**Kick-off: crop spraying drone**

Growers' co-operatives and spray contractors need a battery-electric drone that sprays wet, steep or small fields where a tractor can't go. One or two people bring it in a van, work it all day and do their own repairs. We plan 2,000 a year.

What it must do:
- Carry 16 L (16 kg) of liquid and spray it out in 6 minutes or less.
- Weigh 20.3 kg ready to fly, with battery and an empty tank.
- Hover fully loaded on 5.1 kW. The battery is 44.4 V nominal, to suit the customers' chargers.
- Fly 12 minutes per battery, on a sortie that starts full and sprays the tank out.
- At full throttle, lift at least 1.6 times its loaded weight.
- Fit a 2.8 m circle in flight, propellers included.
- Pack for the van into 1.3 × 1.3 m, 0.85 m high.
- Be packed and unpacked, and have its liquid and battery changed, without tools.
- Keep everything but the landing gear at least 90 mm off the ground, for stubble.
- Survive a hard landing on one side with a full tank, taken as twice its weight.

It works in air from 0 to 40 °C, in its own spray mist, with pesticide and liquid fertiliser on every surface, and is hosed down at night. Protection is to IP54. The pilot has to see which way it points from across a field.

We are a mid-sized maker of farm equipment. We have machining, welding, sheet and tube work, presses, plastics and rubber moulding, painting and electronics assembly. Our regular suppliers do castings of all kinds, forgings, extrusions, springs, gears and plating. Neither we nor they work carbon fibre.

**Design reasoning**

**Lift, and what it asks of the arms**

I start with weight. The target is 20.3 kg plus 16 kg of liquid, but without carbon fibre the tubes and plates will be aluminium, and my estimate is 22.2 kg. I size everything for the 23.3 kg that it would weigh with a 22 Ah battery in place of the 18 Ah one: 39.3 kg with the liquid, or 386 N, which is 96 N per rotor if there are four.

Six rotors of 0.9 m would also fit the 2.8 m circle, and could land with one motor dead. But an arm with its drive weighs about 2 kg, so two more add 4 kg. That eats most of the power that the extra disc area saves, and there are two more arms to fold. I take four and accept that a lost motor means a lost craft. The flight controller then stops the other rotors, and it always keeps the craft inside a boundary round the field. How far that must lie from people is still to be worked out, from a fall at full speed and a blade thrown at full throttle.

Propeller size follows from the power limit. With 914 mm propellers a loaded hover needs 3.8 N m at 2,750 rpm, or 1.1 kW at each shaft and about 5.1 kW from the battery. Propellers of 762 mm would need a fifth more, 6.1 kW. The motors stand on a radius of 800 mm, so neighbouring discs clear each other by 217 mm and the tips sweep a circle of 2.51 m.

The motors drive directly. A winding of 100 rpm/V gives 0.0955 N m/A, so hover takes 40 A of the rated 45 A, and full throttle, 7 N m, takes 73 A of the 80 A peak. Full throttle gives 175 N per rotor. I design the arms for 200 N.

At the root, 200 N acts 550 mm beyond the outer fork bolts: 110 N m. Two 1.5 mm plates held 50 mm apart by box sections take it as a couple of 110/0.0515 = 2.1 kN. The arm tube is 40 × 1 mm, 6061-T6. Its weakest section is at the cross bolt in the arm head: 200 N × 318 mm on 1,010 mm³ is 63 MPa, perhaps three times that at the hole's edge, against a yield of 276 MPa. Hover alone puts about 90 MPa there on every flight, so the arm also needs a fatigue test.

**A fold that must not rock**

Arms that fold downward would swing the spray bars, which hang 343 mm below them, inward to within 90 mm of the centre, where the tank is. So the arms swing level, 130° and all the same way round, and the blades fold on their own pins. The packed craft measures about 1.09 × 1.14 m.

A screwed collar could lock each joint, but it takes several turns and its thread collects dried spray. I use a cam lever on a swinging stud. Disc springs, stacked in threes, set the pull to 1,300 N, the cam stops 15° past dead centre, and a catch snaps over the shut lever. The latch sits 46 mm to one side of the arm and the pivot 41 mm to the other, so the pivot answers with 1,460 N. Together, 2,760 N on a face of 30 mm radius resists 83 N m before it tips. Full throttle applies 175 N × 370 mm = 65 N m, and the 200 N case 74 N m. Discs in pairs would pull 1,100 N and hold only 70 N m, so I accept a lever that shuts harder. This is still the arm's thinnest margin.

Fork and head are die-cast in A380. At 8,000 of each a year a die makes sense, and only the pivot, pin and tube seats, the slots and some small holes are machined. The castings have about 2° of draft from a middle parting plane. The pivot turns in acetal bushes, and springs under it brake the arm so that it stays where it is left. The power leads pass through the joint with a coil of slack inside the fork.

**Drive pods**

Each motor stands on a die-cast pod that holds the speed controller, with a silicone pad between the board and the finned roof. The pod closes with a foam gasket, and rubber seals shut it round the leads. An extruded clamp grips the tube, and a cross bolt sets the motor upright. The motor base, rotor bell and propeller hub are die-cast too. The blades are injection moulded in glass-filled nylon round brass bushes, because each pulls about 3 kN at full throttle.

**Liquid and battery**

Liquid that leaves in flight must not upset the trim, so the tank drops into the frame 8 mm from the rotors' centre. The battery stands behind it and the electronics sit in front. By the estimated masses the craft balances about 10 mm behind the rotors' centre when full and 22 mm when empty. The rear rotors then carry 8 % more than the front ones, which the flight controller can trim out. The tank hangs on its own shoulders, and two thumb screws over ledges keep it from rising. Two self-closing couplings and three plugs free it. It is rotationally moulded in HDPE, which gives the hollow handle in one piece and suits 2,000 a year. Blow moulding would need a heavier tool. The filler neck is a separate moulding, welded on, because a two-part mould can't release both neck and handle.

A boom under the body wide enough for the swath would need its own folds. Instead each arm carries a stem with two nozzles, under the rotor's downwash. Eight size 01 tips pass about 0.4 L/min each at 3 bar, 3.2 L/min in all. Two diaphragm pumps, each rated 5 L/min open, feed the front and rear bars through 8 mm hoses that hang in slack loops below the folds.

The legs are two bent loops of 22 × 1.2 mm tube. On a one-sided landing the front limb takes 55 % of 770 N. Acting 153 mm outside its seat, that makes 65 N m and 167 MPa. The canopy, nose panel and belly cover are moulded in ASA. The canopy is red with a faceted nose, so the pilot can tell front from rear.

**Power and wiring**

A 12-cell, 18 Ah pack feeds a board with heavy copper through an anti-spark plug. Full throttle on all four arms draws 4 × 73 = 292 A, and pumps, electronics and accessory socket can add 8.5 A. That is just over the plug's 300 A peak, so the flight controller must cap the total. Each arm has its own keyed plug. There is no stop button: the radio disarms the drives, and pulling the battery plug isolates everything. That plug lies between the rotors, so an arming switch keeps them dead while anyone handles the craft. It sits under the nose, in the radar's bracket, well below the blades. While it is off the flight controller sends no throttle, and once it is on, 15 seconds pass before the radio can arm the drives. If it was left on when the battery is plugged in, it counts as off until someone turns it off and on again. In flight the flight controller ignores it, so a broken lead can't drop the craft.

**Assembly and repair**

The frame is riveted up round the power board. Each arm is built with its fork and drive on the bench, slid between the plates and held by four M5 bolts, so a contractor can change a whole arm. Legs, electronics and covers follow, then tank, spray bars, canopy, propellers and battery. Leads with ready-made plugs can't be threaded through tight holes, so their seals are slit.

**Against the brief**

- Load of 16 L: met. The tank holds about 22 L to the brim, so it can be overfilled. At 44.2 kg the thrust ratio would drop to 1.61, and each drive would hover at 45 A, all that it is rated for. The current shows the weight: 39 A per drive with 16 L. If the first hover takes more than 42 A, about 3 L too much, the flight controller refuses to climb and lands.
- Spray-out in 6 minutes: 16/3.2 = 5 minutes if the tips get 3 bar. The pumps are rated for 3.5 bar, but not at this flow, so it is to be tested.
- Mass of 20.3 kg: missed, at an estimated 22.2 kg. This is the price of aluminium. The 18 Ah battery already saves 6.1 × 4/22 = 1.1 kg against one of 22 Ah; can the buyer accept the other 1.9 kg?
- Hover on 5.1 kW: pumps and electronics add up to 0.15 kW to the drives while it sprays, so by calculation it takes 5.1 × (38.2/39.3)^1.5 + 0.15 = 5.0 kW. With a 22 Ah battery it would just miss. This is too close to count on; to be tested. In air of 40 °C, which is thinner, the drives take √(313/293) = 1.03 times what they do at 20 °C. That makes 5.2 kW, a miss, unless less weight or slightly larger propellers, for which the circle has room, win it back.
- 12 minutes: a full tank held in hover gives only 800 Wh/5.0 kW = 9.6 minutes. A sortie that sprays out in 5 minutes should use about 550 Wh in 12; the battery holds 800, or 640 if a fifth stays in it to spare the cells. To be tested.
- Thrust of 1.6 times weight: 700/375 = 1.9 by calculation; to be tested.
- Flight circle of 2.8 m: met, 2.51 m.
- Packed size: met, 1.09 × 1.14 × 0.75 m.
- No tools: met for arms, blades, tank and battery. The latch takes at most 1,300 N × 3.5/95 = 48 N at the lever's end, plus friction.
- Ground clearance of 90 mm: met, 108 mm under the pump guards.
- One-sided landing: 167 MPa in bending, plus some twist, against 276 MPa; to be drop-tested.
- Direction visible from a distance: to be tested in the field.
- IP54, chemicals and 0 to 40 °C: to be tested, and so is the nightly hosing, since IP54 covers only splashes. I expect the speed controllers to stay under 90 °C in a loaded hover.

The latch joint gets a proof load at 200 N, after a spell shut at 40 °C, because the acetal under its cam creeps and eases the pull. The blades need a spin test, because damp nylon softens and lets them twist.

Still open before release, and not in the model that follows: the boundary's distance from people, and the cap on the battery's current.

design.py (build123d, millimetres) builds the pieces and their assembly, and ends with product, the parts list, where each made piece names the folder of its shop programs. Its other words: bodies: what moves as one, the first standing still; joins: how the copies of a body hold; joints: a tree, each at 0 in the pose drawn; stops: copies that meet at the end of a range; cables: drawn only; order: each copy with the way it comes from, and how far; show: about six seconds of the product at work; limbs: a latch, tab or flap that bends as part of its piece; carries: the load of its use; yearly: how many are made in a year; spec: the ratings, loads, sizes and flows of such a product; drives: what moves each axis; tools: tool points with their payload; balances: it walks, flies, swims or balances. Part 1 of 4:

FILE: design.py
"""Four-rotor crop spraying drone: drop-in tank for a 16 L load, folding arms, eight nozzles."""

from functools import cache
from math import acos, atan2, cos, degrees, hypot, radians, sin, sqrt, tan

from build123d import *


# ---------------------------------------------------------------- layout
# Body pieces have their origin at the frame's centre, in the plane of the arms; the nose points to -y.
ARM_HEIGHT = 488
MOTOR_RADIUS = 800
FOLD_RADIUS = 430
HEADINGS = (315, 45, 135, 225)  # front right, rear right, rear left, front left
CLOCKWISE = (True, False, True, False)  # seen from above
ROTOR_ANGLES = (53, 51, 20, 71)
VOLTS = 44.4
SIDES = (1, -1)
DRAFT = 2
PIN_DRAFT = 3
SHUT_OFF = 3  # lean of the edges along which the halves of a mould shut on each other
ROOT_FILLET = 1  # inside corners of mouldings
EDGE_BREAK = 0.25  # cut edges that a hand meets
CLEAR = {3: 3.4, 4: 4.5, 5: 5.5, 6: 6.6}  # ISO 273 clearance holes
PITCH = {3: 0.5, 4: 0.7, 5: 0.8, 6: 1}

# ---------------------------------------------------------------- centre frame
PLATE = 1.5
FRAME_DEPTH = 50
INNER = FRAME_DEPTH / 2
OUTER = INNER + PLATE
BOX_WALL = 1.2
RAIL_X, RAIL_WIDTH, RAIL_LENGTH = 155, 30, 186
RAIL_BUSH, RAIL_WINDOW = 3, (14, 23, 13)  # height above and below the middle, width and depth of the two ways for leads
LOCK_THREAD, LOCK_HOLE, LOCK_LENGTH = 10, 13, 45
RIVET_HOLE, RAIL_RIVETS, MEMBER_RIVETS = 4.1, (-78, -26, 26, 78), (-64, 0, 64)  # close enough that the plates don't buckle between them
MEMBER_WIDTH, WEB_HOLE, WEB_HOLES = 20, 28, (-54, -18, 18, 54)  # the cross members are lightened where they carry little shear
BAY_Y, BAY_LENGTH, BAY_SEAL = (-116, 90), 160, 10
END_Y, END_LENGTH = 232, 342
LEG_BOLTS = (128, 162)
SLEEVE_D, SLEEVE_WALL, SLEEVE_HOLE = 9, 1.5, 9.2  # the leg bolts clamp through these
ROOT_BOLTS, ROOT_SPREAD = (200, 250), 29  # along the arm, and to each side of it
WAIST, TAIL_Y = 172, 262
TAB_HEIGHT, TAB_WIDTH, TAB_SCREW_Z = 25, 14, -11
CLINCH_HOLE, TAPPING_HOLE, TAPPING_CLEAR = 4.2, 2.3, 3.2
PUMP_LEAD_HOLE, RADAR_LEAD_HOLE, AUX_LEAD_HOLE = (-157, 101), (52, -286), (100, -202)
LARGE_HOLE, LEAD_HOLE_D, SMALL_HOLE = 20, 12, 8  # for grommets
BATTERY_LEAD_SLOT, WINDOW_R = (106, 188, 14, 44), 6
TEES_Y = (-175, 266)
HATCH_HALF, HATCH_Y, HATCH_EAR = 94, (-219, -128), 10  # a finger reaches the power plugs, and the power board lifts out
DECK_SCREW_X, DECK_SCREWS_Y, DECK_EDGE = 22, (-247, -133), 6
NOSE_WINDOW = (0, -274, 70, 20)
TANK_ROOM, BATTERY_ROOM = (4, 5), (7, 3)  # to the plates' edges, sideways and lengthwise
GUIDE, GUIDE_WIDTH, GUIDE_FLARE, GUIDES_X = 2, 26, (7, 15), (105, 32)  # at the tank and at the battery
TANK_KEY, BATTERY_KEY = (0, 8, 10), (64, 6, 7)  # x, width and reach of the tabs that let them in one way round only

# ---------------------------------------------------------------- landing gear
LEG_D, LEG_WALL, LEG_BEND = 22, 1.2, 44
LEG_TOP_X, LEG_TOP_Z, LEG_END_X = 232, -46, 118
TRACK, SKID_Y = 646, (-308, 374)
SEAT_LENGTH, SEAT_WIDTH, SEAT_WALL = 50, 26.6, 2.7

# ---------------------------------------------------------------- canopy and covers
SHELL, COVER = 2, 1.6
CANOPY_RIM = -41
NOSE, CHEEK, FLANK = (111, -338), (199, -256), (218, -101)  # corners of the rim
BROW_Z, CHEEK_Z, FLANK_Z = 28, 22, 50
CROWN, CROWN_SLOPE = (100, -268, 150), 10
CANOPY_EDGE = 7
RECESS_Y, RECESS_TOP, RECESS_MOUTH, RECESS_BACK = -305, 22, 100, 86
PANEL_SCREW_X, CLEVIS_SCREW_X, CAMERA_LEAD_X, PANEL_NOTCH = 72, 4, 32, (44, 0.5)
SIDE_TAB_Y = -124
BELLY = ((66, -278), (178, -132), (178, -99))
BELLY_DEPTH, BELLY_SLOPE = 37, 10
BELLY_SCREWS = ((65, -249), (75, -144))
BELLY_DRAINS = ((150, -118), (20, -258))
AUX_SOCKET, AUX_SIZE = (126, -143), (16, 8.4)

# ---------------------------------------------------------------- tank
# It holds about 22 L to the brim, and is filled to the rated 16.
TANK_WALL = 2.5
TANK_Y, TANK_DEPTH, TANK_EDGE = -8, 164, 12
TANK_FLOOR, TANK_TOP, TANK_HALF = -286, 184, 136
SEAT_HALF, SHOULDER_HALF, SHOULDER_Z = 182, 227, (95, 124, 152)
HANDLE_Y, HANDLE_HALF, HANDLE_TOP, HANDLE_EDGE, HANDLE_BLEND = 37, 102, 261, 6, 8
HANDLE_WINDOW = ((124, 199, 7), (92, 234, 7))
LOCK_GROOVE, RIVET_GROOVE, INSERT = 12, 6, (5, 8)
BEAD_R, BEAD_DEPTH = 12, 10
BEADS = ((0, -1, 45), *((s * 50, 1, 165) for s in SIDES))  # x, front or rear wall, top
FILLER, FILLER_TILT = (-202, -15, 190), 30  # the middle of the cap's lower rim
NECK_D, NECK_HEIGHT, NECK_PITCH, NECK_THREAD, NECK_BORE = 104, 36, 4, (17, 28), 94
LAND_Z, NECK_FOOT, MOUTH_D = -38, 88, 78  # where the neck meets the tank
CAP_D, CAP_HEIGHT, CAP_WALL, CAP_RIBS = 120, 46, 2.3, 18
SEAL_GAP, CAP_SEAL, FOAM = 2, 2.5, 3  # both seals are squeezed to the gap
DRAIN_D, DRAIN_LENGTH, DRAIN_BORE = 44, 27, 40
DRAIN_THREAD, DRAIN_GLAND = 24, (17, 1.55)  # the gland takes an O-ring 12 x 2
GROMMET_HOLE = 16
SWITCH_Y, SWITCH_HEAD, SEALED_PLUG = 32, (14, 15), (9, 16)  # the level switch stands in the floor
PUMP_X, PUMP_INLET_Y, PUMP_MOTOR_Y, PUMP_OUTLET_DROP = 98, 24, -31, 22
PUMP_SCREWS_Y = (-30, 30)
GUARD, GUARD_DEPTH, GUARD_FOOT, GUARD_FLANGE = (62, 122), 78, 16, 2.5
GUARD_FEET, GUARD_COLUMN, GUARD_SCREWS = (20, 50), 26, (12.5, 66.5)
GUARD_SLOT, GUARD_EDGE = (7, 4.8), 7  # the slots take up 1.5 mm each way between the tank's inserts

# ---------------------------------------------------------------- battery and avionics
BATTERY, BATTERY_Y, BATTERY_FLOOR = (173, 116, 194), 161, -88
TRAY_HALF, TRAY_BOLTS, TRAY_WINDOW = 89.5, (102, 42), (39, -12, 62, 60)
BATTERY_SOCKET, BATTERY_PLUG, SOCKET_SINK = (50, 34), (42, 20), 10
STRAP = (25, 1.2)
METER_Y, METER_SCREW_X, COUPLING = 197, 14, (17, 46)
POWER_BOARD, POWER_BOARD_Y, POWER_BOARD_POSTS = (124, 88, 2), -172, (30, 38)
POWER_PLUGS_Y, POWER_PLUG_X = (25, 2), 48  # front arm, rear arm
PLUG_PINS = (POWER_PLUG_X - 6, 5.45)  # XT90
SMALL_PLUG_X, SMALL_PLUGS_Y, PUMP_PLUGS_Y = 55, (-18, -33), (-18, -35)  # power module and outlet on the right, pumps on the left
SMALL_PINS, PUMP_PINS = (SMALL_PLUG_X - 6, 2.5), (6 - SMALL_PLUG_X, 3.5)  # XT30, MR30
PUMP_SIGNAL = (-32, -26)  # the header for the pumps' pulses
BATTERY_PADS, TERMINAL, LUG_MOUTH = ((0, 32), (0, 13)), (12.5, 8), (19, 14)  # plus, minus
STANDOFF = 8
PAD = 3
CONTROLLER_AT, MODULE_AT, HUB_AT, RECEIVER_AT, MAST_AT = (0, -176), (122, -205), (-122, -205), (-70, -258), (62, -254)
CONTROLLER = (48, 73, 23)
MAST_D, MAST_HEIGHT, MAST_STUDS = 12, 60, (9, 8)
ANTENNAS = ((108, -312), (103, 252))
CAMERA, CAMERA_PIVOT_Y, CAMERA_BACK, CAMERA_TILT = (112, 26, 34), -316, 8, 45
CLEVIS_GAP, CLEVIS_HEIGHT, SHEET = 24, 22, 2
BRACKET_Y, BRACKET_DROP, BRACKET_WIDTH, BRACKET_CHEEK, BRACKET_SHELF = -301, 80, 88, 24, 84
BRACKET_SHEET, SHELF_WINDOW = 3, (46, 56)
BRACKET_BOLT, RADAR, RADAR_Y, RADAR_SCREWS = (32, -286), (118, 78, 20), -256, (32, 18)
ARMING_SWITCH, ARMING_SIZE = (32, -48), (12, 16)  # its place in the front of the radar's bracket; diameter and depth of its body

# ---------------------------------------------------------------- arm fold
# x runs out along the arm from the stop face
FOLD = 130
FORK_LENGTH, KNUCKLE_R, KNUCKLE_LENGTH, ROOT_R, CAST_WALL = 237, 30, 80, 22.5, 1.7
PIVOT_Y, PIVOT_D, EAR_R, EAR_TOP, EAR_SLOT_Y = 41, 8, 10, 23, 32
TONGUE_R, TONGUE_HALF, BUSH_D, BUSH_FLANGE, BUSH_LENGTH = 9.5, 14.5, 10, 2, 10
BUSH_RIM, BUSH_BORE, BUSH_FACE = 17, PIVOT_D + 0.05, TONGUE_HALF + BUSH_FLANGE
EAR_FACES = (-BUSH_FACE, BUSH_FACE + 0.5)  # the arm is pressed on the lower ear
# Bore, outside, thickness, free and fitted height of a disc, and their number in series
PIVOT_SPRING = (8.2, 16, 0.9, 1.25, 1, 2)  # 970 N, which brakes the fold with 2.2 N m
LATCH_SPRING = (4.2, 12, 1.8, 2.2, 1.98, 4)  # threes of 0.6; 1300 N
PIVOT_HEAD, PIVOT_SLOT, PIVOT_THREAD = (12, EAR_TOP + 2), (2, 1.5), 12
PIVOT_END = -EAR_TOP - PIVOT_SPRING[4] * PIVOT_SPRING[5]
STOP_X, STOP_Y, FIN_HALF = (-23, -12), 35, 4  # the land on which the folded arm's fin comes down
HEAD_LENGTH, TUBE_SEAT, TUBE_BOLT_X, TUBE_BOLT_Z, FITTED_HOLE = 76, 22, 52, 24.2, 4.1  # the cross bolts set the motor upright
TUBE_D, TUBE_WALL = 40, 1
BOND, LEAD_IN = 0.3, 0.6  # play of a glued tube; chamfer of a socket
TUBE_BORE, SOCKET_BORE = TUBE_D + 0.2, TUBE_D + BOND
LATCH_Y, ANCHOR_X, ANCHOR_PIN, ANCHOR_FLAT, ANCHOR_HALF, ANCHOR_GAP = -46, -36, 10, 3.5, 11.5, 6.5
LUG_X, LUG_END, LUG_HALF = (1.5, 11.5), -55, 10.5
CAM_R, CAM_THROW, CAM_PAST, CAM_PIN = 10, 3.5, 15, 8
CAM_CORE, CAM_CORES = 2.6, ((8, -42), (8.6, 0), (8, 42))  # radius and angle from the thick side
SADDLE, SADDLE_LIP, SADDLE_R, SADDLE_TOP, SADDLE_PEG = 2, 2, 10.2, -38, (3, 5, 6.5)  # the pegs' diameter, length and height
HANDLE_LENGTH, HANDLE_BACK, HANDLE_HALF_WIDTH, LATCH_SLOT = 95, 3, 8.5, 5
STUD_PAST, STUD_TAIL, STUD_FLATS, STUD_WRENCH, STUD_THREAD = 2.5, 19, 3.2, (22, 6), (9, 8)  # threads at the nut and at the cam
HANDLE_SWING, STUD_CLEAR, STUD_SWING = 120, 25, 35
CATCH_X, CATCH_WIDTH, CATCH_WALL, CATCH_BARB, CATCH_LIFT = 84, 12, 2, 1.6, 5
HOOK_SCREWS, HOOK_SEAT, HOOK_WIDTH, HOOK_WALL = (-73, -59), 35, 12, 6.5
LEAD_WAYS, LEAD_SIZES = ((-7, -5), (7, -5), (0, 7)), (4.3, 4.3, 3)  # y, z and diameter of the plus, minus and signal leads in an arm
COIL_X, COIL_R, COIL_STEP, COIL_TURNS = -215, 14, 7, 3  # a step is a sixth of a turn; 130 of slack, of which the fold takes 95
RELIEF_THICK, GUIDE_X, GUIDE_EYE, LEAD_SLIT, SLEEVE = 3, -9, 26, 0.6, 12
CLIP_X, HOSE_DROP, HOSE_SAG = 200, 26, (48, 105)  # the hoses' slack hangs under the folds' pivots, in front and behind

# ---------------------------------------------------------------- drive
# The origin is where the motor's axis meets the arm's.
CLAMP_X, CLAMP_R, CLAMP_TOP, CLAMP_FOOT = (-55, 57), 22, 22.5, -36
PINCH_X, PINCH_Z, LUG, CLAMP_BOLT_X = (-38, 0), -27, 3.5, -30
RELIEF_X, RELIEF, SLIT = (-20, 20), (4, 30), 2
SCALLOP_X, SCALLOP_Y, SCALLOP_D, SCALLOP_DEPTH = (-21, 13), 26, 20, 3.5
FOOT_CUT_Z, FOOT_CUT_D = -35, 10
LEAD_HOLE, LEAD_SEAL, LEAD_SEAT = (31, 24), 3, 2  # the arm's plug passes the hole; the seal's thickness, and its depth in the clamp
POD_X, POD_HALF, POD_CORNER, POD_TOP, POD_STEP, POD_STEP_X, POD_ROOF = (-104, 50), 35, 9, 57, 52, -29, 2.2
POD_SCREWS = ((-42, 29), (-42, -29), (34, 29), (34, -29), (-97, 0))
POD_FLOOR, POD_THREADS = 0.8, (8, 4.5)  # depth for the floor's screws and the board's
POD_WALL, POD_GASKET = 1.6, (3, 1.5)  # the gasket's width and thickness
POD_FOOT = CLAMP_TOP + POD_FLOOR
POD_RIM = POD_FOOT + 1
ESC_X, ESC_WIDTH, ESC_THICK, ESC_BACK = (-92, 20), 48, 1.6, 47.8  # speed controller
ESC_FACE = ESC_BACK - ESC_THICK
ESC_SCREWS = ((-87, 19.5), (-87, -19.5), (-4.5, 19.5), (-4.5, -19.5))
ESC_POWER, ESC_PHASES, ESC_SIGNAL, ESC_LAMP = (-24, 4.6), (-47, 14.5), (15.5, 0), (15.5, -10)  # where the leads land
THERMAL_PAD = (-50, 36, 44, 2.5)  # x, length, width, thickness; it is squeezed to 2
JOINT_ROOM = (8, 2.2)  # round each phase lead's joint, in the pad and in the roof
PHASE_HOLE, PHASE_LEAD, PHASE_SPREAD, PHASE_SEAL = (34, 16), 3.5, 3.6, 2
MOTOR_D, MOTOR_BOLT_R = 105, 25
BEARING = (12, 24, 6)  # 6901
BEARING_Z, SPACER_BORE = (59, 87), 20
TOWER_D, TOWER_TOP, BASE_FLOOR, BASE_RIM = 30, 95, 59.5, 66
STATOR_D, STATOR_Z, STATOR_STACK, SLOTS, MAGNETS = 96, 72, 16, 36, 42
RING_Z, RING_BORE = (67.5, 94), 101
BELL_NOSE, BELL_TOP, BELL_CROWN, BELL_VENTS = 93.6, 109, 40, 8
SHAFT_HEAD, SHAFT_SHOULDER, SHAFT_BORE = (16, 114), 106, (8, 36)
HUB_SCREW = (9, 14)
HUB_PLATE, HUB_CAP, HUB_EYE = 5, 2.5, 11
BLADE_PIVOT, BLADE_EYE, BLADE_ROOT, BLADE_PIN, BLADE_WASHER, BLADE_FOLD = 30, 16, 10, 8, 1.6, 85
BLADE_BUSH, BUSH_GROOVE = (8.1, 12), (11, 3)  # 3 kN at full throttle
ROOT_RING, ROOT_SLOTS, ROOT_CORE = 10.8, (((10.5, 40), 11), ((15.5, 42), 3.6), ((15.5, 40), -3.6), ((10.5, 32), -11)), (2.4, 0.6)  # grooves under the root: their width and the level of their floor
HUB_BLOCK = BLADE_ROOT + 2 * BLADE_WASHER
PIN_LENGTH, PIN_HEAD, PIN_THREAD = HUB_PLATE + HUB_BLOCK + HUB_CAP - 0.5, (10, 2), 10  # the pin ends short, so that its screw sets the blade's friction
BLADE_Z = BELL_TOP + HUB_PLATE + HUB_BLOCK / 2
PROPELLER = 914
# Radius, chord, share of the chord ahead of the pivot line, thickness, pitch angle, rise
BLADE_ROWS = ((52, 2 * BLADE_EYE, 0.5, BLADE_ROOT, 0, 0), (73, 37, 0.46, 6.5, 10, 0), (104, 60, 0.38, 6, 19, 0), (135, 74, 0.35, 5.2, 19, 1), (185, 69, 0.35, 4.8, 15, 3),
              (250, 58, 0.35, 4.8, 12, 7), (320, 47, 0.35, 4.4, 8.5, 13), (390, 36, 0.33, 3.4, 7, 20), (435, 27, 0.25, 2.4, 6, 25), (PROPELLER / 2, 16, 0.05, 2, 5, 28))
BLADE_EDGE = 1
LENS_PLUG, LENS_DOME = 11, 15

# ---------------------------------------------------------------- spray bar
STEM_X, STEM_D, BAR_D, SPRAY_WALL = 15, 24, 18, 1
SOCKET_WALL, SOCKET_DEPTH = 2.2, 18
FLANGE, FLANGE_THICK, FLANGE_SCREW = 35, 4, 13
FOOT_SCREW, FLANGE_CLEAR = FLANGE_SCREW + SLIT / 4, 4.2  # the screws move in with the clamp's foot as its slit shuts
YOKE_Z, YOKE_RISE, YOKE_REACH, BAR_SLOPE = -216, 38, 36, 9
NOZZLE_REACH, LONG_SIDE = (200, 126), (1, 1, -1, -1)  # the long bar points outward in front, inward behind
ELBOW_REACH, ELBOW_D, ELBOW_Z = 31, 18, (-20, 12)
NOZZLE_SHANK, NOZZLE_FLAT, NOZZLE_NUT = 12, 5, (15, 5)  # the flat sets the fan across the flight path
NOZZLE_PORT = ELBOW_Z[1] + NOZZLE_NUT[1] + 2
TEE_SCREW_Z, TEE_FACE, TEE_R, TEE_EAR = 28, 15.5, 7, 12
VALVE_Z, NOZZLE_CAP_Z, TIP_Z = -38, -54, -95  # below the bar's end

BASE = (Align.CENTER, Align.CENTER, Align.MIN)
TOP = (Align.CENTER, Align.CENTER, Align.MAX)
CUT = Mode.SUBTRACT
UP, DOWN = (0, 0, 1), (0, 0, -1)


# ================================================================ sketches and places
def polar(r, angle):
    return r * cos(radians(angle)), r * sin(radians(angle))


def four(x, y):
    return [(i * x, j * y) for i in SIDES for j in SIDES]


def both(*points):
    return [(s * p[0], *p[1:]) for p in points for s in SIDES]


def symmetric(half):
    """A whole outline from its right half."""
    return [*half, *((-p[0], *p[1:]) for p in reversed(half))]


def outline(corners, plane=Plane.XY):
    """A face through corners (x, y) or (x, y, radius)."""
    with BuildSketch() as sketch:
        Polygon(*[c[:2] for c in corners], align=None)
        for c in corners:
            if len(c) > 2:
                fillet(sketch.vertices().sort_by_distance((*c[:2], 0))[0], c[2])
    return plane * sketch.sketch


def panel(x, y, length, width, radius=0, plane=Plane.XY):
    return outline([(x + i * length / 2, y + j * width / 2, radius)[:3 if radius else 2] for i, j in ((1, 1), (-1, 1), (-1, -1), (1, -1))], plane)


def slot(xs, y, d):
    with BuildSketch() as sketch:
        with Locations((sum(xs) / 2, y)):
            SlotCenterToCenter(abs(xs[1] - xs[0]), d)
    return sketch.sketch


def notch(half, floor, rim, radius, plane):
    """A notch in a moulding's rim, which widens from its floor."""
    return outline(symmetric([(half + abs(rim - floor) * tan(radians(SHUT_OFF)), rim), (half, floor, radius)][::1 if rim < floor else -1]), plane)


def level(z):
    return Plane.XY.offset(z)


def across(y):
    """The x-z plane at y; it is extruded toward -y."""
    return Plane.XZ.offset(-y)


def half_section(points):
    """For a revolve: (radius, z) about Z, or (x, radius) about X."""
    return outline(points, Plane.XZ)


def facing(point, way):
    return Location(Plane(origin=point, z_dir=way))


def tangent(point, centre, r, side):
    """Where a line from a point touches a circle."""
    dx, dy = point[0] - centre[0], point[1] - centre[1]
    x, y = polar(r, degrees(atan2(dy, dx) + side * acos(r / hypot(dx, dy))))
    return centre[0] + x, centre[1] + y


def inset(corners, by):
    """The corners of an anticlockwise outline, with each edge moved inward."""
    moved = []
    for a, b, c in zip([corners[-1], *corners], corners, [*corners[1:], corners[0]]):
        u, v = (Vector(*b[:2]) - Vector(*a[:2])).normalized(), (Vector(*c[:2]) - Vector(*b[:2])).normalized()
        p = Vector(*b[:2]) + Vector(-u.Y - v.Y, u.X + v.X) * (by / (1 + u.dot(v)))
        moved.append((p.X, p.Y, *(r - by * (1 if u.cross(v).Z > 0 else -1) for r in b[2:])))
    return moved


def bend_section(plane, thick, radius, angle, straight):
    """A flange that leaves a sheet's edge at the plane's origin, along its x, and turns toward its y."""
    def point(r, a, run=0):
        return Vector(0, radius + thick) + Vector(*polar(r, a - 90)) + Vector(*polar(run, a))
    with BuildSketch() as sketch:
        with BuildLine():
            for r in (radius, radius + thick):
                ThreePointArc(point(r, 0), point(r, angle / 2), point(r, angle))
            Line(point(radius, 0), point(radius + thick, 0))
            Polyline(point(radius, angle), point(radius, angle, straight), point(radius + thick, angle, straight), point(radius + thick, angle))
        make_face()
    return plane * sketch.sketch


def sharp_edges(part):
    faces = {}
    for face in part.faces():
        for edge in face.edges():
            faces.setdefault(edge, []).append(face)
    return [edge for edge, pair in faces.items() if len(pair) == 2 and pair[0].normal_at(edge @ 0.5).get_angle(pair[1].normal_at(edge @ 0.5)) > 5]


def ring(bore, outside, length):
    with BuildPart() as part:
        Cylinder(outside / 2, length, align=BASE)
        Hole(bore / 2)
    return part.part


def cored(d, z0, z1, draft=PIN_DRAFT):
    """Section of a core pin that is d across at z0 and grows toward z1."""
    return half_section([(0, z0), (d / 2, z0), (d / 2 + abs(z1 - z0) * tan(radians(draft)), z1), (0, z1)])


def pins(d, z0, z1, places, draft=PIN_DRAFT):
    """Drafted bosses or core pins at several places."""
    with BuildPart() as one:
        revolve(cored(d, z0, z1, draft), Axis.Z)
    return [Pos(*p) * one.part for p in places]


# ================================================================ standard parts
SOCKET_HEADS = {3: (5.5, 3, 2.5), 4: (7, 4, 3), 5: (8.5, 5, 4)}  # diameter, height, key
BUTTON_HEADS = {3: (5.7, 1.65, 2), 4: (7.6, 2.2, 2.5), 5: (9.5, 2.75, 3), 6: (10.5, 3.3, 4)}
LOCK_NUTS = {3: (5.5, 2.4, 4), 4: (7, 3.2, 5), 5: (8, 4.7, 6.2), 6: (10, 5.2, 7)}  # flats, thread, height


def hexagon(flats, z=0):
    return outline([polar(flats / sqrt(3), 60 * k) for k in range(6)], level(z))


@cache
def make_screw(d, length, button=False):
    head, height, key = (BUTTON_HEADS if button else SOCKET_HEADS)[d]
    crown = [(head / 2, 0.2 * height), (0.32 * head, height)] if button else [(head / 2, height)]
    with BuildPart() as part:
        revolve(half_section([(0, -length), (d / 2, -length), (d / 2, 0), (head / 2, 0), *crown, (0, height)]), Axis.Z)
        extrude(hexagon(key, height), -0.55 * height, mode=CUT)
    return part.part


@cache
def make_tapping_screw(length):
    with BuildPart() as part:
        revolve(half_section([(0, -length), (0.3, -length), (1.45, 2.3 - length), (1.45, 0), (2.75, 0), (2.75, 1.4), (1.8, 2.4), (0, 2.4)]), Axis.Z)
        for size in ((2.8, 0.7), (0.7, 2.8)):
            extrude(panel(0, 0, *size, plane=level(2.4)), -1.2, mode=CUT)
    return part.part


@cache
def make_lock_nut(d):
    flats, thread, height = LOCK_NUTS[d]
    with BuildPart() as part:
        extrude(hexagon(flats), thread)
        Cylinder(0.45 * flats, height, align=BASE)
        Hole(d / 2)
    return part.part


def make_antenna_nut():
    with BuildPart() as part:
        extrude(hexagon(10), 3)
        Hole(3)
    return part.part


def make_clinch_nut():
    with BuildPart() as part:
        revolve(half_section([(1.5, -0.9), (CLINCH_HOLE / 2, -0.9), (CLINCH_HOLE / 2, 0), (3.15, 0), (3.15, 1.5), (1.5, 1.5)]), Axis.Z)
    return part.part


def make_lock_insert():
    """Rivet nut, as set: the flange lies on z = 0, and the shank crosses the rail and keeps the leads off the screw."""
    r, bore = LOCK_HOLE / 2, LOCK_THREAD / 2
    with BuildPart() as part:
        revolve(half_section([(bore, 1), (r + 1.5, 1), (r + 1.5, 0), (r, 0), (r, -BOX_WALL), (r + 1, -BOX_WALL), (r + 1, -BOX_WALL - 1.5), (r, -BOX_WALL - 1.5), (r, -RAIL_WIDTH), (bore, -RAIL_WIDTH)]), Axis.Z)
    return part.part


def make_tank_insert():
    with BuildPart() as part:
        Cylinder(INSERT[0] / 2, INSERT[1], align=TOP)
        Hole(2)
    return part.part


def make_grommet(d, wall):
    """For a hole in a wall that lies on z = 0."""
    r = d / 2
    with BuildPart() as part:
        revolve(half_section([(r - 1.5, -1.5), (r, -1.5), (r + 1, 0), (r + 0.1, 0), (r + 0.1, wall), (r + 2, wall), (r + 2, wall + 1.5), (r - 1.5, wall + 1.5)]), Axis.Z)
    return part.part


def make_slot_grommet():
    _, _, length, width = BATTERY_LEAD_SLOT
    with BuildPart() as part:
        for grow, z in ((1, -PLATE), (0.1, 0), (2, PLATE)):
            extrude(panel(0, 0, length + 2 * grow, width + 2 * grow, WINDOW_R + grow, level(z)), PLATE)
        extrude(panel(0, 0, length - 3, width - 3, WINDOW_R - 1.5), 2 * PLATE, both=True, mode=CUT)
    return part.part


def make_disc_springs(bore, outside, thick, free, fitted, count):
    """A stack on z = 0; its ends bear at the bore."""
    radii = [(outside if k % 2 else bore) / 2 for k in range(count + 1)]
    with BuildPart() as part:
        for k, (a, b) in enumerate(zip(radii, radii[1:])):
            low, high, land = k * fitted, (k + 1) * fitted, 0.5 if b > a else -0.5
            revolve(half_section([(a, low), (a + land, low), (b, high - thick), (b, high), (b - land, high), (a, low + thick)]), Axis.Z)
    return part.part


def make_blind_rivet(grip):
    """As set; the head lies on z = 0."""
    r = RIVET_HOLE / 2
    with BuildPart() as part:
        revolve(half_section([(1.1, 1.3), (2.5, 1.1), (4, 0.3), (4, 0), (r, 0), (r, -grip), (r + 0.7, -grip), (r + 0.7, -grip - 2), (1.1, -grip - 4)]), Axis.Z)
    return part.part


def make_thumb_screw():
    with BuildPart() as part:
        Cylinder(13, 9, align=BASE)
        with PolarLocations(15, 6):
            Hole(4)
        Cylinder(LOCK_THREAD / 2, LOCK_LENGTH, align=TOP)
    return part.part


# ================================================================ centre frame
def root_bolts():
    return [tuple(Vector(r, s * ROOT_SPREAD).rotate(Axis.Z, heading))[:2] for heading in HEADINGS for r in ROOT_BOLTS for s in SIDES]


RIVETS = [(s * RAIL_X, TANK_Y + s * y) for s in SIDES for y in RAIL_RIVETS] + [(x, y) for y in (*BAY_Y, END_Y, -END_Y) for x in MEMBER_RIVETS]
DECK_SCREWS = both(*((DECK_SCREW_X, y) for y in DECK_SCREWS_Y))
LEG_HOLES, SEAT_HOLES = (four(x, END_Y) for x in LEG_BOLTS)  # only the inner bolts go through the legs, where these are least bent
SEAT_BOLTS = LEG_HOLES + SEAT_HOLES
TRAY_HOLES = [(x, BATTERY_Y + y) for x, y in four(*TRAY_BOLTS)]
BOARD_POSTS = [(x, POWER_BOARD_Y + y) for x, y in four(*POWER_BOARD_POSTS)]
TEE_SCREWS = [(0, y - TEE_EAR) for y in TEES_Y]
FLOOR_NUTS = [*both(*BELLY_SCREWS), TEE_SCREWS[1]]
RIM = symmetric([NOSE, CHEEK, FLANK])
TAB_INSET = (-OUTER + 2 * PLATE - CANOPY_RIM) * tan(radians(DRAFT)) + (SHELL + 2 * PLATE) / cos(radians(DRAFT))
PLATE_NOSE, PLATE_CHEEK, PLATE_FLANK = inset(RIM, TAB_INSET)[:3]
PLATE_FRONT = RECESS_Y + SHELL + 2 * PLATE
PLATE_REAR = [(WAIST, PLATE_FLANK[1], 3), (WAIST, 64, 15), (206, 140, 10), (206, 166, 10), (180, 212, 15), (180, 246, 6)]

TANK_WELL = (TANK_Y, 2 * (TANK_HALF + TANK_ROOM[0]), TANK_DEPTH + 2 * TANK_ROOM[1])  # y, width and length
BATTERY_WELL = (BATTERY_Y, BATTERY[0] + 2 * BATTERY_ROOM[0], BATTERY[1] + 2 * BATTERY_ROOM[1])


def tabs():
    """The bottom plate's flanges: the middle of the edge, its outward heading, width, bend angle, and the holes (offset, diameter)."""
    found = []
    for a, b, share in ((PLATE_NOSE, PLATE_CHEEK, 0.5), (PLATE_CHEEK, PLATE_FLANK, (SIDE_TAB_Y - PLATE_CHEEK[1]) / (PLATE_FLANK[1] - PLATE_CHEEK[1]))):
        x, y, heading = a[0] + (b[0] - a[0]) * share, a[1] + (b[1] - a[1]) * share, degrees(atan2(a[0] - b[0], b[1] - a[1]))
        found += [((s * x, y), 90 + s * (heading - 90), TAB_WIDTH, 90 + DRAFT, [(0, CLINCH_HOLE)]) for s in SIDES]
    nuts = [(s * x, CLINCH_HOLE) for x in (PANEL_SCREW_X, CLEVIS_SCREW_X) for s in SIDES]
    return [*found, ((0, PLATE_FRONT), -90, 2 * PANEL_SCREW_X + TAB_WIDTH, 90, [*nuts, (CAMERA_LEAD_X, SMALL_HOLE)])]


TAB_SCREW_RUN = TAB_SCREW_Z + OUTER - 2 * PLATE


def tab_hole(tab, offset=0, out=0):
    """The place of a hole on a flange's outer face, z pointing out."""
    (x, y), heading, _, angle, _ = tab
    return Pos(x, y, -OUTER + 2 * PLATE) * Rot(0, 0, heading) * Rot(0, 180 - angle, 0) * Pos(-TAB_SCREW_RUN, offset, 2 * PLATE + out)


def plate_face(top):
    if top:
        half = [(100, -290, 10), (112, -246, 8), (180, -246, 6), (183, -212, 15), (205, -168, 10), (205, PLATE_FLANK[1], 6), *PLATE_REAR]
        holes = {CLEAR[5]: [MAST_AT], CLINCH_HOLE: DECK_SCREWS}
    else:
        half = [(RECESS_BACK + 2, PLATE_FRONT), (RECESS_MOUTH + 3, PLATE_NOSE[1]), PLATE_NOSE, PLATE_CHEEK, (*PLATE_FLANK, 4), *PLATE_REAR, (122, TAIL_Y, 10)]
        holes = {CLINCH_HOLE: BOARD_POSTS + FLOOR_NUTS, CLEAR[4]: TRAY_HOLES + both(BRACKET_BOLT), 6.4: both(*ANTENNAS), LARGE_HOLE: [PUMP_LEAD_HOLE], LEAD_HOLE_D: [RADAR_LEAD_HOLE, AUX_LEAD_HOLE]}
    with BuildSketch() as sketch:
        add(outline(symmetric(half)))
        for (y, width, length), (x, key, reach), radius in ((TANK_WELL, TANK_KEY, 10), (BATTERY_WELL, BATTERY_KEY, 4)):
            add(panel(0, y, width, length, radius), mode=CUT)
            if top:
                add(panel(x, y - length / 2, key, 2 * reach, key / 2 - 0.5))
        if top:
            (front, rear), ear = HATCH_Y, [(DECK_SCREW_X + s * HATCH_EAR / 2) for s in SIDES]
            add(outline(symmetric([(HATCH_HALF, front, WINDOW_R), (HATCH_HALF, rear, WINDOW_R), (ear[0], rear, 2), (ear[0], rear - HATCH_EAR, 3), (ear[1], rear - HATCH_EAR, 3), (ear[1], rear, 2)])), mode=CUT)
            for window in (NOSE_WINDOW, BATTERY_LEAD_SLOT):
                add(panel(*window, WINDOW_R), mode=CUT)
        for d, places in [(CLEAR[5], root_bolts() + SEAT_BOLTS), (RIVET_HOLE, RIVETS), *holes.items()]:
            with Locations(*places):
                Circle(d / 2, mode=CUT)
    return sketch.sketch


def make_top_plate():
    with BuildPart() as part:
        extrude(plate_face(top=True), PLATE)
    return part.part


def make_bottom_plate():
    with BuildPart() as part:
        extrude(plate_face(top=False), PLATE)
        for tab in tabs():
            (x, y), heading, width, angle, holes = tab
            edge = Plane(origin=(x, y, 0), x_dir=(*polar(1, heading), 0), z_dir=(*polar(1, heading - 90), 0))
            extrude(bend_section(edge, PLATE, PLATE, angle, TAB_HEIGHT), width / 2, both=True)
            for offset, d in holes:
                with Locations(Pos(0, 0, OUTER) * tab_hole(tab, offset)):
                    Cylinder(d / 2, PLATE, align=TOP, mode=CUT)
    return part.part


def deck_face():
    front, rear = DECK_SCREWS_Y
    with BuildSketch() as sketch:
        add(panel(0, (front + rear) / 2, 2 * (DECK_SCREW_X + DECK_EDGE), rear - front + 2 * DECK_EDGE, 4))
        with Locations(*DECK_SCREWS):
            Circle(CLEAR[3] / 2, mode=CUT)
        with Locations((0, -END_Y)):
            Circle(10, mode=CUT)  # clears a rivet
    return sketch.sketch


def make_controller_deck():
    """Bridges the hatch."""
    with BuildPart() as part:
        extrude(deck_face(), PLATE)
    return part.part


def box_member(length, width, rivets):
    """Stock box section along x, drilled upright."""
    with BuildPart() as part:
        Box(length, width, FRAME_DEPTH)
        Box(length, width - 2 * BOX_WALL, FRAME_DEPTH - 2 * BOX_WALL, mode=CUT)
        with Locations(*((x, 0) for x in rivets)):
            Hole(RIVET_HOLE / 2)
    return part.part


def cross_member(length):
    with BuildPart() as part:
        add(box_member(length, MEMBER_WIDTH, MEMBER_RIVETS))
        with Locations(*(facing((x, 0, 0), (0, 1, 0)) for x in WEB_HOLES)):
            Hole(WEB_HOLE / 2)
    return part.part


def make_side_rail():
    with BuildPart() as part:
        add(box_member(RAIL_LENGTH, RAIL_WIDTH, RAIL_RIVETS))
        with Locations(Plane.XZ):
            Hole(LOCK_HOLE / 2)
    return part.part


def make_rail_bush():
    """Holds the leads off the rail's sawn end and off the lock."""
    with BuildPart() as part:
        extrude(panel(0, 0, RAIL_WIDTH - 2 * BOX_WALL + 0.6, FRAME_DEPTH - 2 * BOX_WALL + 0.6, 1), RAIL_BUSH)
        for s in SIDES:
            extrude(panel(0, s * RAIL_WINDOW[0], *RAIL_WINDOW[1:], 2), RAIL_BUSH, mode=CUT)
    return part.part


def make_bay_seal():
    """Shuts the power board's bay off from the tank's well."""
    with BuildPart() as part:
        extrude(panel(0, 0, 2 * RAIL_X - RAIL_WIDTH + 5, FRAME_DEPTH + 5, 1), BAY_SEAL)
    return part.part


GUIDE_TIP = (GUIDE - GUIDE_FLARE[0], OUTER + 1 + GUIDE_FLARE[1])


def make_well_guide():
    """Covers the edges of both plates, which end at y = 0, and leads tank or battery in."""
    back = [(GUIDE_TIP[0] - 1.6, GUIDE_TIP[1] - 0.7), (-0.3, OUTER + 1.7), (-2.8, OUTER + 1.5), (-2.8, OUTER), (0, OUTER), (0, -OUTER), (-2.8, -OUTER), (-2.8, -OUTER - 1.5), (1, -OUTER - 1.7)]
    with BuildPart() as part:
        extrude(outline([(GUIDE, -OUTER), (GUIDE, OUTER + 1), GUIDE_TIP, *back], Plane.YZ), GUIDE_WIDTH / 2, both=True)
        extrude(panel(0, 0, GUIDE_WIDTH, 2 * FRAME_DEPTH, plane=across(GUIDE)), 2 * GUIDE_FLARE[0], taper=1, mode=Mode.INTERSECT)
    return part.part


def make_bay_member():
    return cross_member(BAY_LENGTH)


def make_end_member():
    with BuildPart() as part:
        add(cross_member(END_LENGTH))
        chamfer(part.faces().filter_by(Axis.X).edges(), EDGE_BREAK)
        chamfer([e for e in part.edges().filter_by(GeomType.CIRCLE) if e.radius > RIVET_HOLE], EDGE_BREAK)
        with Locations(*both(*((x, 0) for x in LEG_BOLTS))):
            Hole(CLEAR[5] / 2)
            Cylinder(SLEEVE_HOLE / 2, INNER, align=BASE, mode=CUT)
        with Locations(*(facing((s * ANTENNAS[1][0], 0, 0), (0, 1, 0)) for s in SIDES)):
            Hole(LEAD_HOLE_D / 2)  # antenna leads
    return part.part


def make_crush_sleeve():
    return ring(SLEEVE_D - 2 * SLEEVE_WALL, SLEEVE_D, FRAME_DEPTH - BOX_WALL)


# ================================================================ landing gear
def leg_corners(side):
    """A loop's corners, from its front end to its rear end."""
    front, rear = ([(side * LEG_END_X, end, LEG_TOP_Z), (side * LEG_TOP_X, end, LEG_TOP_Z), (side * TRACK / 2, skid, LEG_D / 2 - ARM_HEIGHT)] for end, skid in zip((-END_Y, END_Y), SKID_Y))
    return front + rear[::-1]


@cache
def make_right_leg():
    with BuildPart() as part:
        with BuildLine() as path:
            FilletPolyline(*leg_corners(1), radius=LEG_BEND)
        with BuildSketch(Plane(origin=leg_corners(1)[0], z_dir=(1, 0, 0))):
            Circle(LEG_D / 2)
            Circle(LEG_D / 2 - LEG_WALL, mode=CUT)
        sweep(path=path.line)
        with Locations(*((LEG_BOLTS[0], s * END_Y, LEG_TOP_Z) for s in SIDES)):
            Cylinder(CLEAR[5] / 2, 2 * LEG_D, mode=CUT)
    return part.part


def make_left_leg():
    with BuildPart() as part:
        add(make_right_leg())
        mirror(about=Plane.YZ, mode=Mode.REPLACE)
    return part.part


SEAT_TOP, SEAT_BOTTOM = -OUTER - LEG_TOP_Z, -LEG_D / 2 - SEAT_WALL


def seat_section():
    side = SEAT_WIDTH / 2
    with BuildSketch() as sketch:
        add(outline(symmetric([(5, SEAT_BOTTOM, 2), (side, -6, 8), (side, 5, 8), (6, 14.5, 2), (MEMBER_WIDTH / 2, SEAT_TOP - 1.5, 1), (MEMBER_WIDTH / 2, SEAT_TOP, 0.5)])))
        Circle(LEG_D / 2 + 0.2, mode=CUT)
    return sketch.sketch


SEAT_X = sum(LEG_BOLTS) / 2


def make_leg_seat():
    with BuildPart() as part:
        extrude(Plane.YZ * seat_section(), SEAT_LENGTH / 2, both=True)
        with Locations((LEG_BOLTS[0] - SEAT_X, 0)):
            Hole(CLEAR[5] / 2)
        with Locations((LEG_BOLTS[1] - SEAT_X, 0)):
            Cylinder(2.5, SEAT_TOP, align=BASE, mode=CUT)
    return part.part


# ================================================================ canopy and covers
def skirt_point(corner, z):
    return (*inset(RIM, (z - CANOPY_RIM) * tan(radians(DRAFT)))[corner], z)


@cache
def canopy_body(wall=0):
    """The faceted nose, solid; with a wall, the room in it."""
    brow, cheek, flank = skirt_point(0, BROW_Z), skirt_point(1, CHEEK_Z), skirt_point(2, FLANK_Z)
    facets = [((-brow[0], *brow[1:]), brow, CROWN), (brow, cheek, CROWN), (cheek, flank, CROWN)]
    planes = [(Vector(a), (Vector(b) - Vector(a)).cross(Vector(c) - Vector(a)).normalized()) for a, b, c in facets]
    planes += [(Vector(-p.X, p.Y, p.Z), Vector(-n.X, n.Y, n.Z)) for p, n in planes[1:]]
    planes.append((Vector(CROWN), Vector(0, *polar(1, 90 + CROWN_SLOPE))))
    with BuildPart() as part:
        extrude(outline(inset(RIM, wall / cos(radians(DRAFT))), level(CANOPY_RIM)), 260, taper=DRAFT)
        for point, normal in planes:
            split(bisect_by=Plane(origin=point - normal * wall, z_dir=normal), keep=Keep.BOTTOM)
        fillet([e for e in part.edges() if e.bounding_box().max.Z > CANOPY_RIM + 1], CANOPY_EDGE - wall)
    return part.part


def canopy_openings():
    """For the nose panel, the frame and the two front arms; each runs outward from inside the skirt."""
    low = CANOPY_RIM - 1
    with BuildPart() as part:
        extrude(notch(RECESS_MOUTH + 2.5, RECESS_TOP + 2.8, low, 3, across(NOSE[1] + 12)), 50)
        extrude(notch(WAIST + 1.5, OUTER + SEAL_GAP, low, 2, across(FLANK[1] - 7)), -50)
        for heading in (HEADINGS[0], HEADINGS[3]):
            gate = Plane(origin=(*polar(265, heading), 0), x_dir=(*polar(1, heading + 90), 0), z_dir=(*polar(1, heading), 0))
            extrude(outline(symmetric([(32, low), (26.5, OUTER + 0.5, 22)]), gate), 120)
    return part.part


def make_canopy(drilled=True):
    with BuildPart() as part:
        add(canopy_body())
        add(canopy_body(SHELL), mode=CUT)
        add(canopy_openings(), mode=CUT)
        if drilled:
            with Locations(*(tab_hole(tab, out=SHELL / 2) for tab in tabs()[:4])):
                Cylinder(CLEAR[3] / 2, 2 * SHELL, mode=CUT)
    return part.part


def make_canopy_gasket():
    with BuildPart() as part:
        extrude(panel(0, 0, 2 * WAIST - 2, 8, 1), FOAM)
    return part.part


def panel_room(grow=0):
    """The recess under the brow."""
    depth = RECESS_Y - NOSE[1] - 2.5
    back, mouth = (RECESS_BACK + grow, RECESS_TOP - 1.5 + grow, RECESS_Y + grow), (RECESS_MOUTH + grow, RECESS_TOP + grow, RECESS_Y - depth)
    with BuildPart() as part:
        loft([outline(symmetric([(x, CANOPY_RIM - 20), (x, z)]), across(y)) for x, z, y in (back, mouth)], ruled=True)
        fillet([e for e in part.edges() if e.center().Y > mouth[2] + 1 and e.center().Z > CANOPY_RIM], ROOT_FILLET + grow)
    return part.part


def panel_skin():
    with BuildPart() as part:
        add(panel_room(SHELL))
        split(bisect_by=Plane(origin=(0, NOSE[1], CANOPY_RIM), z_dir=(0, *polar(1, 90 + DRAFT))), keep=Keep.TOP)
    return part.part


def make_nose_panel():
    with BuildPart() as part:
        add(panel_skin())
        add(panel_room(), mode=CUT)
        extrude(outline(symmetric([(PANEL_NOTCH[0], CANOPY_RIM - 1), (*PANEL_NOTCH, 4)]), across(RECESS_Y)), -SHELL, mode=CUT)
        with Locations(*(facing((s * PANEL_SCREW_X, RECESS_Y, TAB_SCREW_Z), (0, 1, 0)) for s in SIDES)):
            Cylinder(CLEAR[3] / 2, SHELL, align=BASE, mode=CUT)
    return part.part


def belly_body(wall=0):
    """Hangs from z = 0."""
    plan = inset(symmetric([(*p, 16) for p in BELLY]), wall / cos(radians(BELLY_SLOPE)))
    with BuildPart() as part:
        extrude(outline(plan), BELLY_DEPTH - wall, taper=BELLY_SLOPE)
        fillet(part.faces().sort_by(Axis.Z)[-1].edges(), 5 - wall)
        mirror(about=Plane.XY, mode=Mode.REPLACE)
    return part.part


def belly_wells():
    return pins(7.5, -SHELL, -BELLY_DEPTH, both(*BELLY_SCREWS), 1.5) + pins(TAPPING_HOLE, 9 - BELLY_DEPTH, -BELLY_DEPTH, TEE_SCREWS[:1], 0.6)


def make_belly_cover():
    with BuildPart() as part:
        add(belly_body())
        add(belly_body(COVER), mode=CUT)
        add(pins(10.6, 0, 1 - BELLY_DEPTH, both(*BELLY_SCREWS), 1.5) + pins(6, 10.5 - BELLY_DEPTH, 1 - BELLY_DEPTH, TEE_SCREWS[:1], 1))
        add(belly_wells(), mode=CUT)
        with Locations(*both(*BELLY_SCREWS, *BELLY_DRAINS)):
            Hole(CLEAR[3] / 2)
        extrude(panel(*AUX_SOCKET, *AUX_SIZE, plane=level(-BELLY_DEPTH)), COVER, mode=CUT)
    return part.part


CLEVIS_BACK = RECESS_Y + SHELL - CAMERA_PIVOT_Y


def clevis_ear():
    """Round the camera's pivot, x forward: the upper corner stops the camera level, the lower slope at full tilt."""
    root, half = 2 * SHEET - CLEVIS_BACK, CLEVIS_HEIGHT / 2
    end = polar(CAMERA_BACK, -CAMERA_TILT)
    with BuildSketch() as sketch:
        with BuildLine():
            Polyline(end, (end[0] - (half + end[1]) * tan(radians(CAMERA_TILT)), -half), (root, -half), (root, half), (CAMERA_BACK, half), (CAMERA_BACK, 0))
            CenterArc((0, 0), CAMERA_BACK, -CAMERA_TILT, CAMERA_TILT)
        make_face()
        Circle(CLEAR[4] / 2, mode=CUT)
    return sketch.sketch


def make_camera_clevis():
    """The origin is on the camera's pivot."""
    back, half = CLEVIS_BACK, CLEVIS_GAP / 2
    with BuildPart() as part:
        extrude(outline(symmetric([(half + SHEET, back - 2 * SHEET - 0.01), (half + SHEET, back, 2 * SHEET)])), CLEVIS_HEIGHT / 2, both=True)
        extrude(outline(symmetric([(half, 0), (half, back - SHEET, SHEET)])), CLEVIS_HEIGHT / 2, both=True, mode=CUT)
        for x in (half + SHEET, -half):
            extrude(Plane(origin=(x, 0, 0), x_dir=(0, -1, 0), z_dir=(-1, 0, 0)) * clevis_ear(), SHEET)
        with Locations(*(facing((s * CLEVIS_SCREW_X, back, 0), (0, 1, 0)) for s in SIDES)):
            Cylinder(CLEAR[3] / 2, SHEET, align=TOP, mode=CUT)
    return part.part


BRACKET_FLANGE, BRACKET_WINDOW = 22.5, (12, 10)


def make_radar_bracket():
    """Hangs from z = 0, with its front at y = 0."""
    r, window = BRACKET_SHEET, BRACKET_DROP - sum(BRACKET_WINDOW)
    corners = [(BRACKET_FLANGE, 0), (0, 0, 2 * r), (0, -BRACKET_DROP, 2 * r), (BRACKET_SHELF, -BRACKET_DROP), (BRACKET_SHELF, BRACKET_SHEET - BRACKET_DROP),
               (BRACKET_SHEET, BRACKET_SHEET - BRACKET_DROP, r), (BRACKET_SHEET, -BRACKET_SHEET, r), (BRACKET_FLANGE, -BRACKET_SHEET)]
    with BuildPart() as part:
        extrude(outline(corners, Plane.YZ), BRACKET_WIDTH / 2, both=True)
        extrude(panel(0, -BRACKET_WINDOW[0] - window / 2, BRACKET_WIDTH - 2 * BRACKET_CHEEK, window, 4, across(BRACKET_SHEET)), BRACKET_SHEET, mode=CUT)
        extrude(panel(0, RADAR_Y - BRACKET_Y, *SHELF_WINDOW, 6, level(-BRACKET_DROP)), BRACKET_SHEET, mode=CUT)
        with Locations(*both((BRACKET_BOLT[0], BRACKET_BOLT[1] - BRACKET_Y))):
            Cylinder(CLEAR[4] / 2, BRACKET_SHEET, align=TOP, mode=CUT)
        with Locations(*((x, y + RADAR_Y - BRACKET_Y, -BRACKET_DROP) for x, y in four(*RADAR_SCREWS))):
            Cylinder(CLEAR[3] / 2, BRACKET_SHEET, align=BASE, mode=CUT)
        with Locations(facing((ARMING_SWITCH[0], 0, ARMING_SWITCH[1]), (0, 1, 0))):
            Cylinder(ARMING_SIZE[0] / 2, BRACKET_SHEET, align=BASE, mode=CUT)
    return part.part


# ================================================================ tank
FILLER_AT = Pos(FILLER) * Rot(0, -FILLER_TILT, 0)
SHOULDER_SLOPE = (SHOULDER_HALF - HANDLE_HALF) / (HANDLE_TOP - SHOULDER_Z[1])
TANK_BACK = TANK_Y + TANK_DEPTH / 2
TANK_INSERTS = [(s * PUMP_X + x, TANK_Y + y) for s in SIDES for x, y in four(*GUARD_SCREWS)]


def shoulder_x(z):
    return SHOULDER_HALF - (z - SHOULDER_Z[1]) * SHOULDER_SLOPE


def land(x):
    """A point of the slanted face that carries the filler neck."""
    p = (FILLER_AT * Pos(x, 0, LAND_Z)).position
    return p.X, p.Z

@cache
def tank_body(wall=0):
    """The tank, solid; with a wall, the room in it."""
    flank = [(TANK_HALF, TANK_FLOOR, 16), (TANK_HALF, OUTER, 2), (SEAT_HALF, OUTER, 18), (SHOULDER_HALF, SHOULDER_Z[0], 18)]
    arch = [(SHOULDER_HALF, SHOULDER_Z[1], 18), (HANDLE_HALF, HANDLE_TOP, 16), (-HANDLE_HALF, HANDLE_TOP, 16), (-shoulder_x(TANK_TOP), TANK_TOP, 18), (-SHOULDER_HALF, SHOULDER_Z[2], 18)]
    crest = (TANK_TOP - land(0)[1]) / sin(radians(FILLER_TILT))
    ahead_of_handle = [land(-100), (*land(crest), 18), (300, TANK_TOP), (300, 300), (land(-100)[0], 300)]
    with BuildPart() as step:
        extrude(outline([*inset(ahead_of_handle, -wall)], across(HANDLE_Y + wall)), TANK_DEPTH)
        fillet(step.faces().sort_by(Axis.Y)[-1].edges(), HANDLE_BLEND + wall)
    with BuildPart() as part:
        extrude(outline(inset([*flank, *arch, *symmetric(flank)[len(flank):]], wall), across(TANK_Y)), TANK_DEPTH / 2 - wall, both=True)
        fillet([e for e in part.edges() if e.bounding_box().size.Y < 0.01], TANK_EDGE - wall)
        add(step.part, mode=CUT)
        extrude(outline(inset(symmetric(HANDLE_WINDOW), -wall), across(TANK_BACK)), TANK_DEPTH, mode=CUT)
        fillet(sharp_edges(part.part), HANDLE_EDGE - wall)
        # a flat ledge under each lock screw, grooves for the heads of the rails' rivets, and blind seats for the inserts
        floor, ledge = TANK_HALF - LOCK_GROOVE, LOCK_THREAD / 2 + 0.5
        groove = inset([(TANK_HALF + 5, 16), (floor, ledge, 1.5), (floor, -ledge, 1.5), (TANK_HALF + 5, -ledge)], -wall)
        for s in SIDES:
            extrude(outline([(s * x, *rest) for x, *rest in groove], across(TANK_Y)), TANK_DEPTH, both=True, mode=CUT)
        with Locations(*(facing((s * RAIL_X, TANK_Y, OUTER), (0, 1, 0)) for s in SIDES)):
            Cylinder(RIVET_GROOVE + wall, TANK_DEPTH + 2, mode=CUT)
        r, top = INSERT[0] / 2 + wall, TANK_FLOOR + INSERT[1] + 0.5 + wall
        for x, y in TANK_INSERTS:
            revolve(Pos(x, y) * half_section([(0, TANK_FLOOR - 1), (r, TANK_FLOOR - 1), (r, top, wall + 0.3), (0, top)]), Axis((x, y, 0), UP), mode=CUT)
        for x, side, top in BEADS:
            axis = Axis((x, TANK_Y + side * (TANK_DEPTH / 2 + BEAD_R - BEAD_DEPTH), 0), UP)
            bead = half_section([(0, TANK_FLOOR - 1), (BEAD_R + wall, TANK_FLOOR - 1), (BEAD_R + wall, top + wall, BEAD_R - 1 + wall), (0, top + wall)])
            revolve(Pos(axis.position) * bead, axis, mode=CUT)
    return part.part


def make_tank():
    with BuildPart() as part:
        add(tank_body())
        add(tank_body(TANK_WALL), mode=CUT)
        with Locations(FILLER_AT * Pos(0, 0, LAND_Z)):
            Cylinder(MOUTH_D / 2, 10, mode=CUT)
        with Locations((0, TANK_Y, TANK_FLOOR)):
            Cylinder(DRAIN_BORE / 2, 10, mode=CUT)
        with Locations(*both((PUMP_X, TANK_Y + PUMP_INLET_Y, TANK_FLOOR)), (0, SWITCH_Y, TANK_FLOOR)):
            Cylinder(GROMMET_HOLE / 2, 10, mode=CUT)
    return part.part


CAP_ROOF = NECK_HEIGHT + SEAL_GAP
NECK_ROOT = NECK_D / 2 - 0.66 * NECK_PITCH
CAP_BORE = NECK_D / 2 - 0.54 * NECK_PITCH


def make_filler_neck(turned=True):
    """Spin-welded on the tank: a mould of two halves cannot part through both neck and handle"""
    (low, high), bore, spigot = NECK_THREAD, NECK_BORE / 2, MOUTH_D / 2 - 0.1
    crest = [(NECK_D / 2, low), (NECK_D / 2, high)] if turned else [(NECK_D / 2 + 0.45, low), (NECK_D / 2 + 0.25, high)]
    with BuildPart() as part:
        revolve(half_section([(spigot - 2, LAND_Z - TANK_WALL), (spigot - 0.1, LAND_Z - TANK_WALL), (spigot, LAND_Z), (NECK_FOOT / 2, LAND_Z), (NECK_ROOT - 0.6, LAND_Z + 15, 5), (NECK_ROOT, low), *crest, (NECK_ROOT, high), (NECK_ROOT - 0.15, NECK_HEIGHT), (bore, NECK_HEIGHT),
                              (bore - 0.7, LAND_Z + 16, 3), (NECK_FOOT / 2 - 1.4, LAND_Z + 2.5), (spigot - 1.8, LAND_Z + 2.5)]), Axis.Z)
    return part.part


def make_filler_cap(turned=True):
    r, skirt, (low, high) = CAP_D / 2, NECK_D / 2 + CAP_WALL, NECK_THREAD
    thread = [(NECK_D / 2, high + 1), (NECK_D / 2, low - 1)] if turned else [(CAP_BORE, low - 1)]
    with BuildPart() as part:
        revolve(half_section([(NECK_D / 2 + 0.45, 0), (r, 0), (r - 0.1, 4), (skirt + 0.7, 4), (skirt, CAP_HEIGHT, 1), (skirt - 2.6, CAP_HEIGHT), (skirt - 3.2, CAP_ROOF + CAP_WALL), (0, CAP_ROOF + CAP_WALL),
                              (0, CAP_ROOF), (CAP_BORE - 0.36, CAP_ROOF), (CAP_BORE - 0.23, high + 1), *thread, (NECK_D / 2 + 0.25, low - 1)]), Axis.Z)
        with BuildSketch(level(4)):
            with PolarLocations(r - 3.9, CAP_RIBS):
                Rectangle(6.6, 3.6)
        extrude(amount=CAP_HEIGHT - 7, taper=1)
        Hole(6)
    return part.part


def make_filler_seal():
    return ring(NECK_BORE - 8, 2 * CAP_BORE, CAP_SEAL)


def make_drain_boss(tapped=True):
    """Spin-welded under the tank, which is z = 0."""
    r, floor, spigot = DRAIN_D / 2, 4 - DRAIN_LENGTH, DRAIN_BORE / 2 - 0.1
    with BuildPart() as part:
        revolve(half_section([(spigot - 1.3, TANK_WALL), (spigot - 0.1, TANK_WALL), (spigot, 0), (r, 0), (r - 0.6, -DRAIN_LENGTH, 2.5), (0, -DRAIN_LENGTH), (0, floor), (spigot - 1.8, floor, 1)]), Axis.Z)
        with BuildSketch():
            with PolarLocations(r, 8):
                Rectangle(3.6, 3)
        extrude(amount=floor, taper=1)
        revolve(cored(18, -3, floor, 1), Axis.Z)
        revolve(cored(DRAIN_GLAND[0], DRAIN_GLAND[1] - DRAIN_LENGTH, -DRAIN_LENGTH, 1), Axis.Z, mode=CUT)
        revolve(cored(9, -3, -DRAIN_LENGTH, 1), Axis.Z, mode=CUT)
        if tapped:
            Hole(6)
    return part.part


def guard_body(wall=0):
    """Hangs from z = 0."""
    with BuildPart() as part:
        extrude(panel(0, 0, GUARD[0] - 2 * wall, GUARD[1] - 2 * wall, 12 - wall), GUARD_DEPTH - wall, taper=1)
        add(pins(GUARD_COLUMN - 2 * wall, 0, GUARD_DEPTH + GUARD_FOOT - wall, four(*GUARD_FEET), -1))
        mirror(about=Plane.XY, mode=Mode.REPLACE)
    return part.part


def guard_skin():
    with BuildPart() as part:
        add(guard_body())
        extrude(panel(0, 0, GUARD[0] + 6, 2 * (GUARD_SCREWS[1] + GUARD_EDGE), 14), -GUARD_FLANGE)
    return part.part


def guard_opening():
    """For the pump's hose and plug, to the rear."""
    with BuildPart() as part:
        extrude(notch(5, -PUMP_OUTLET_DROP - 16, 1, 4.5, across(GUARD[1] / 2 - 5)), -50)
    return part.part


def make_pump_guard():
    with BuildPart() as part:
        add(guard_skin())
        add(guard_body(COVER), mode=CUT)
        with BuildSketch():
            with Locations(*four(*GUARD_SCREWS)):
                SlotOverall(*GUARD_SLOT, rotation=90)
        extrude(amount=-GUARD_FLANGE, mode=CUT)
        with Locations(*((0, y) for y in PUMP_SCREWS_Y)):
            Hole(CLEAR[4] / 2)
        with Locations(*four(*GUARD_FEET)):
            Hole(2)  # drains
        add(guard_opening(), mode=CUT)
    return part.part
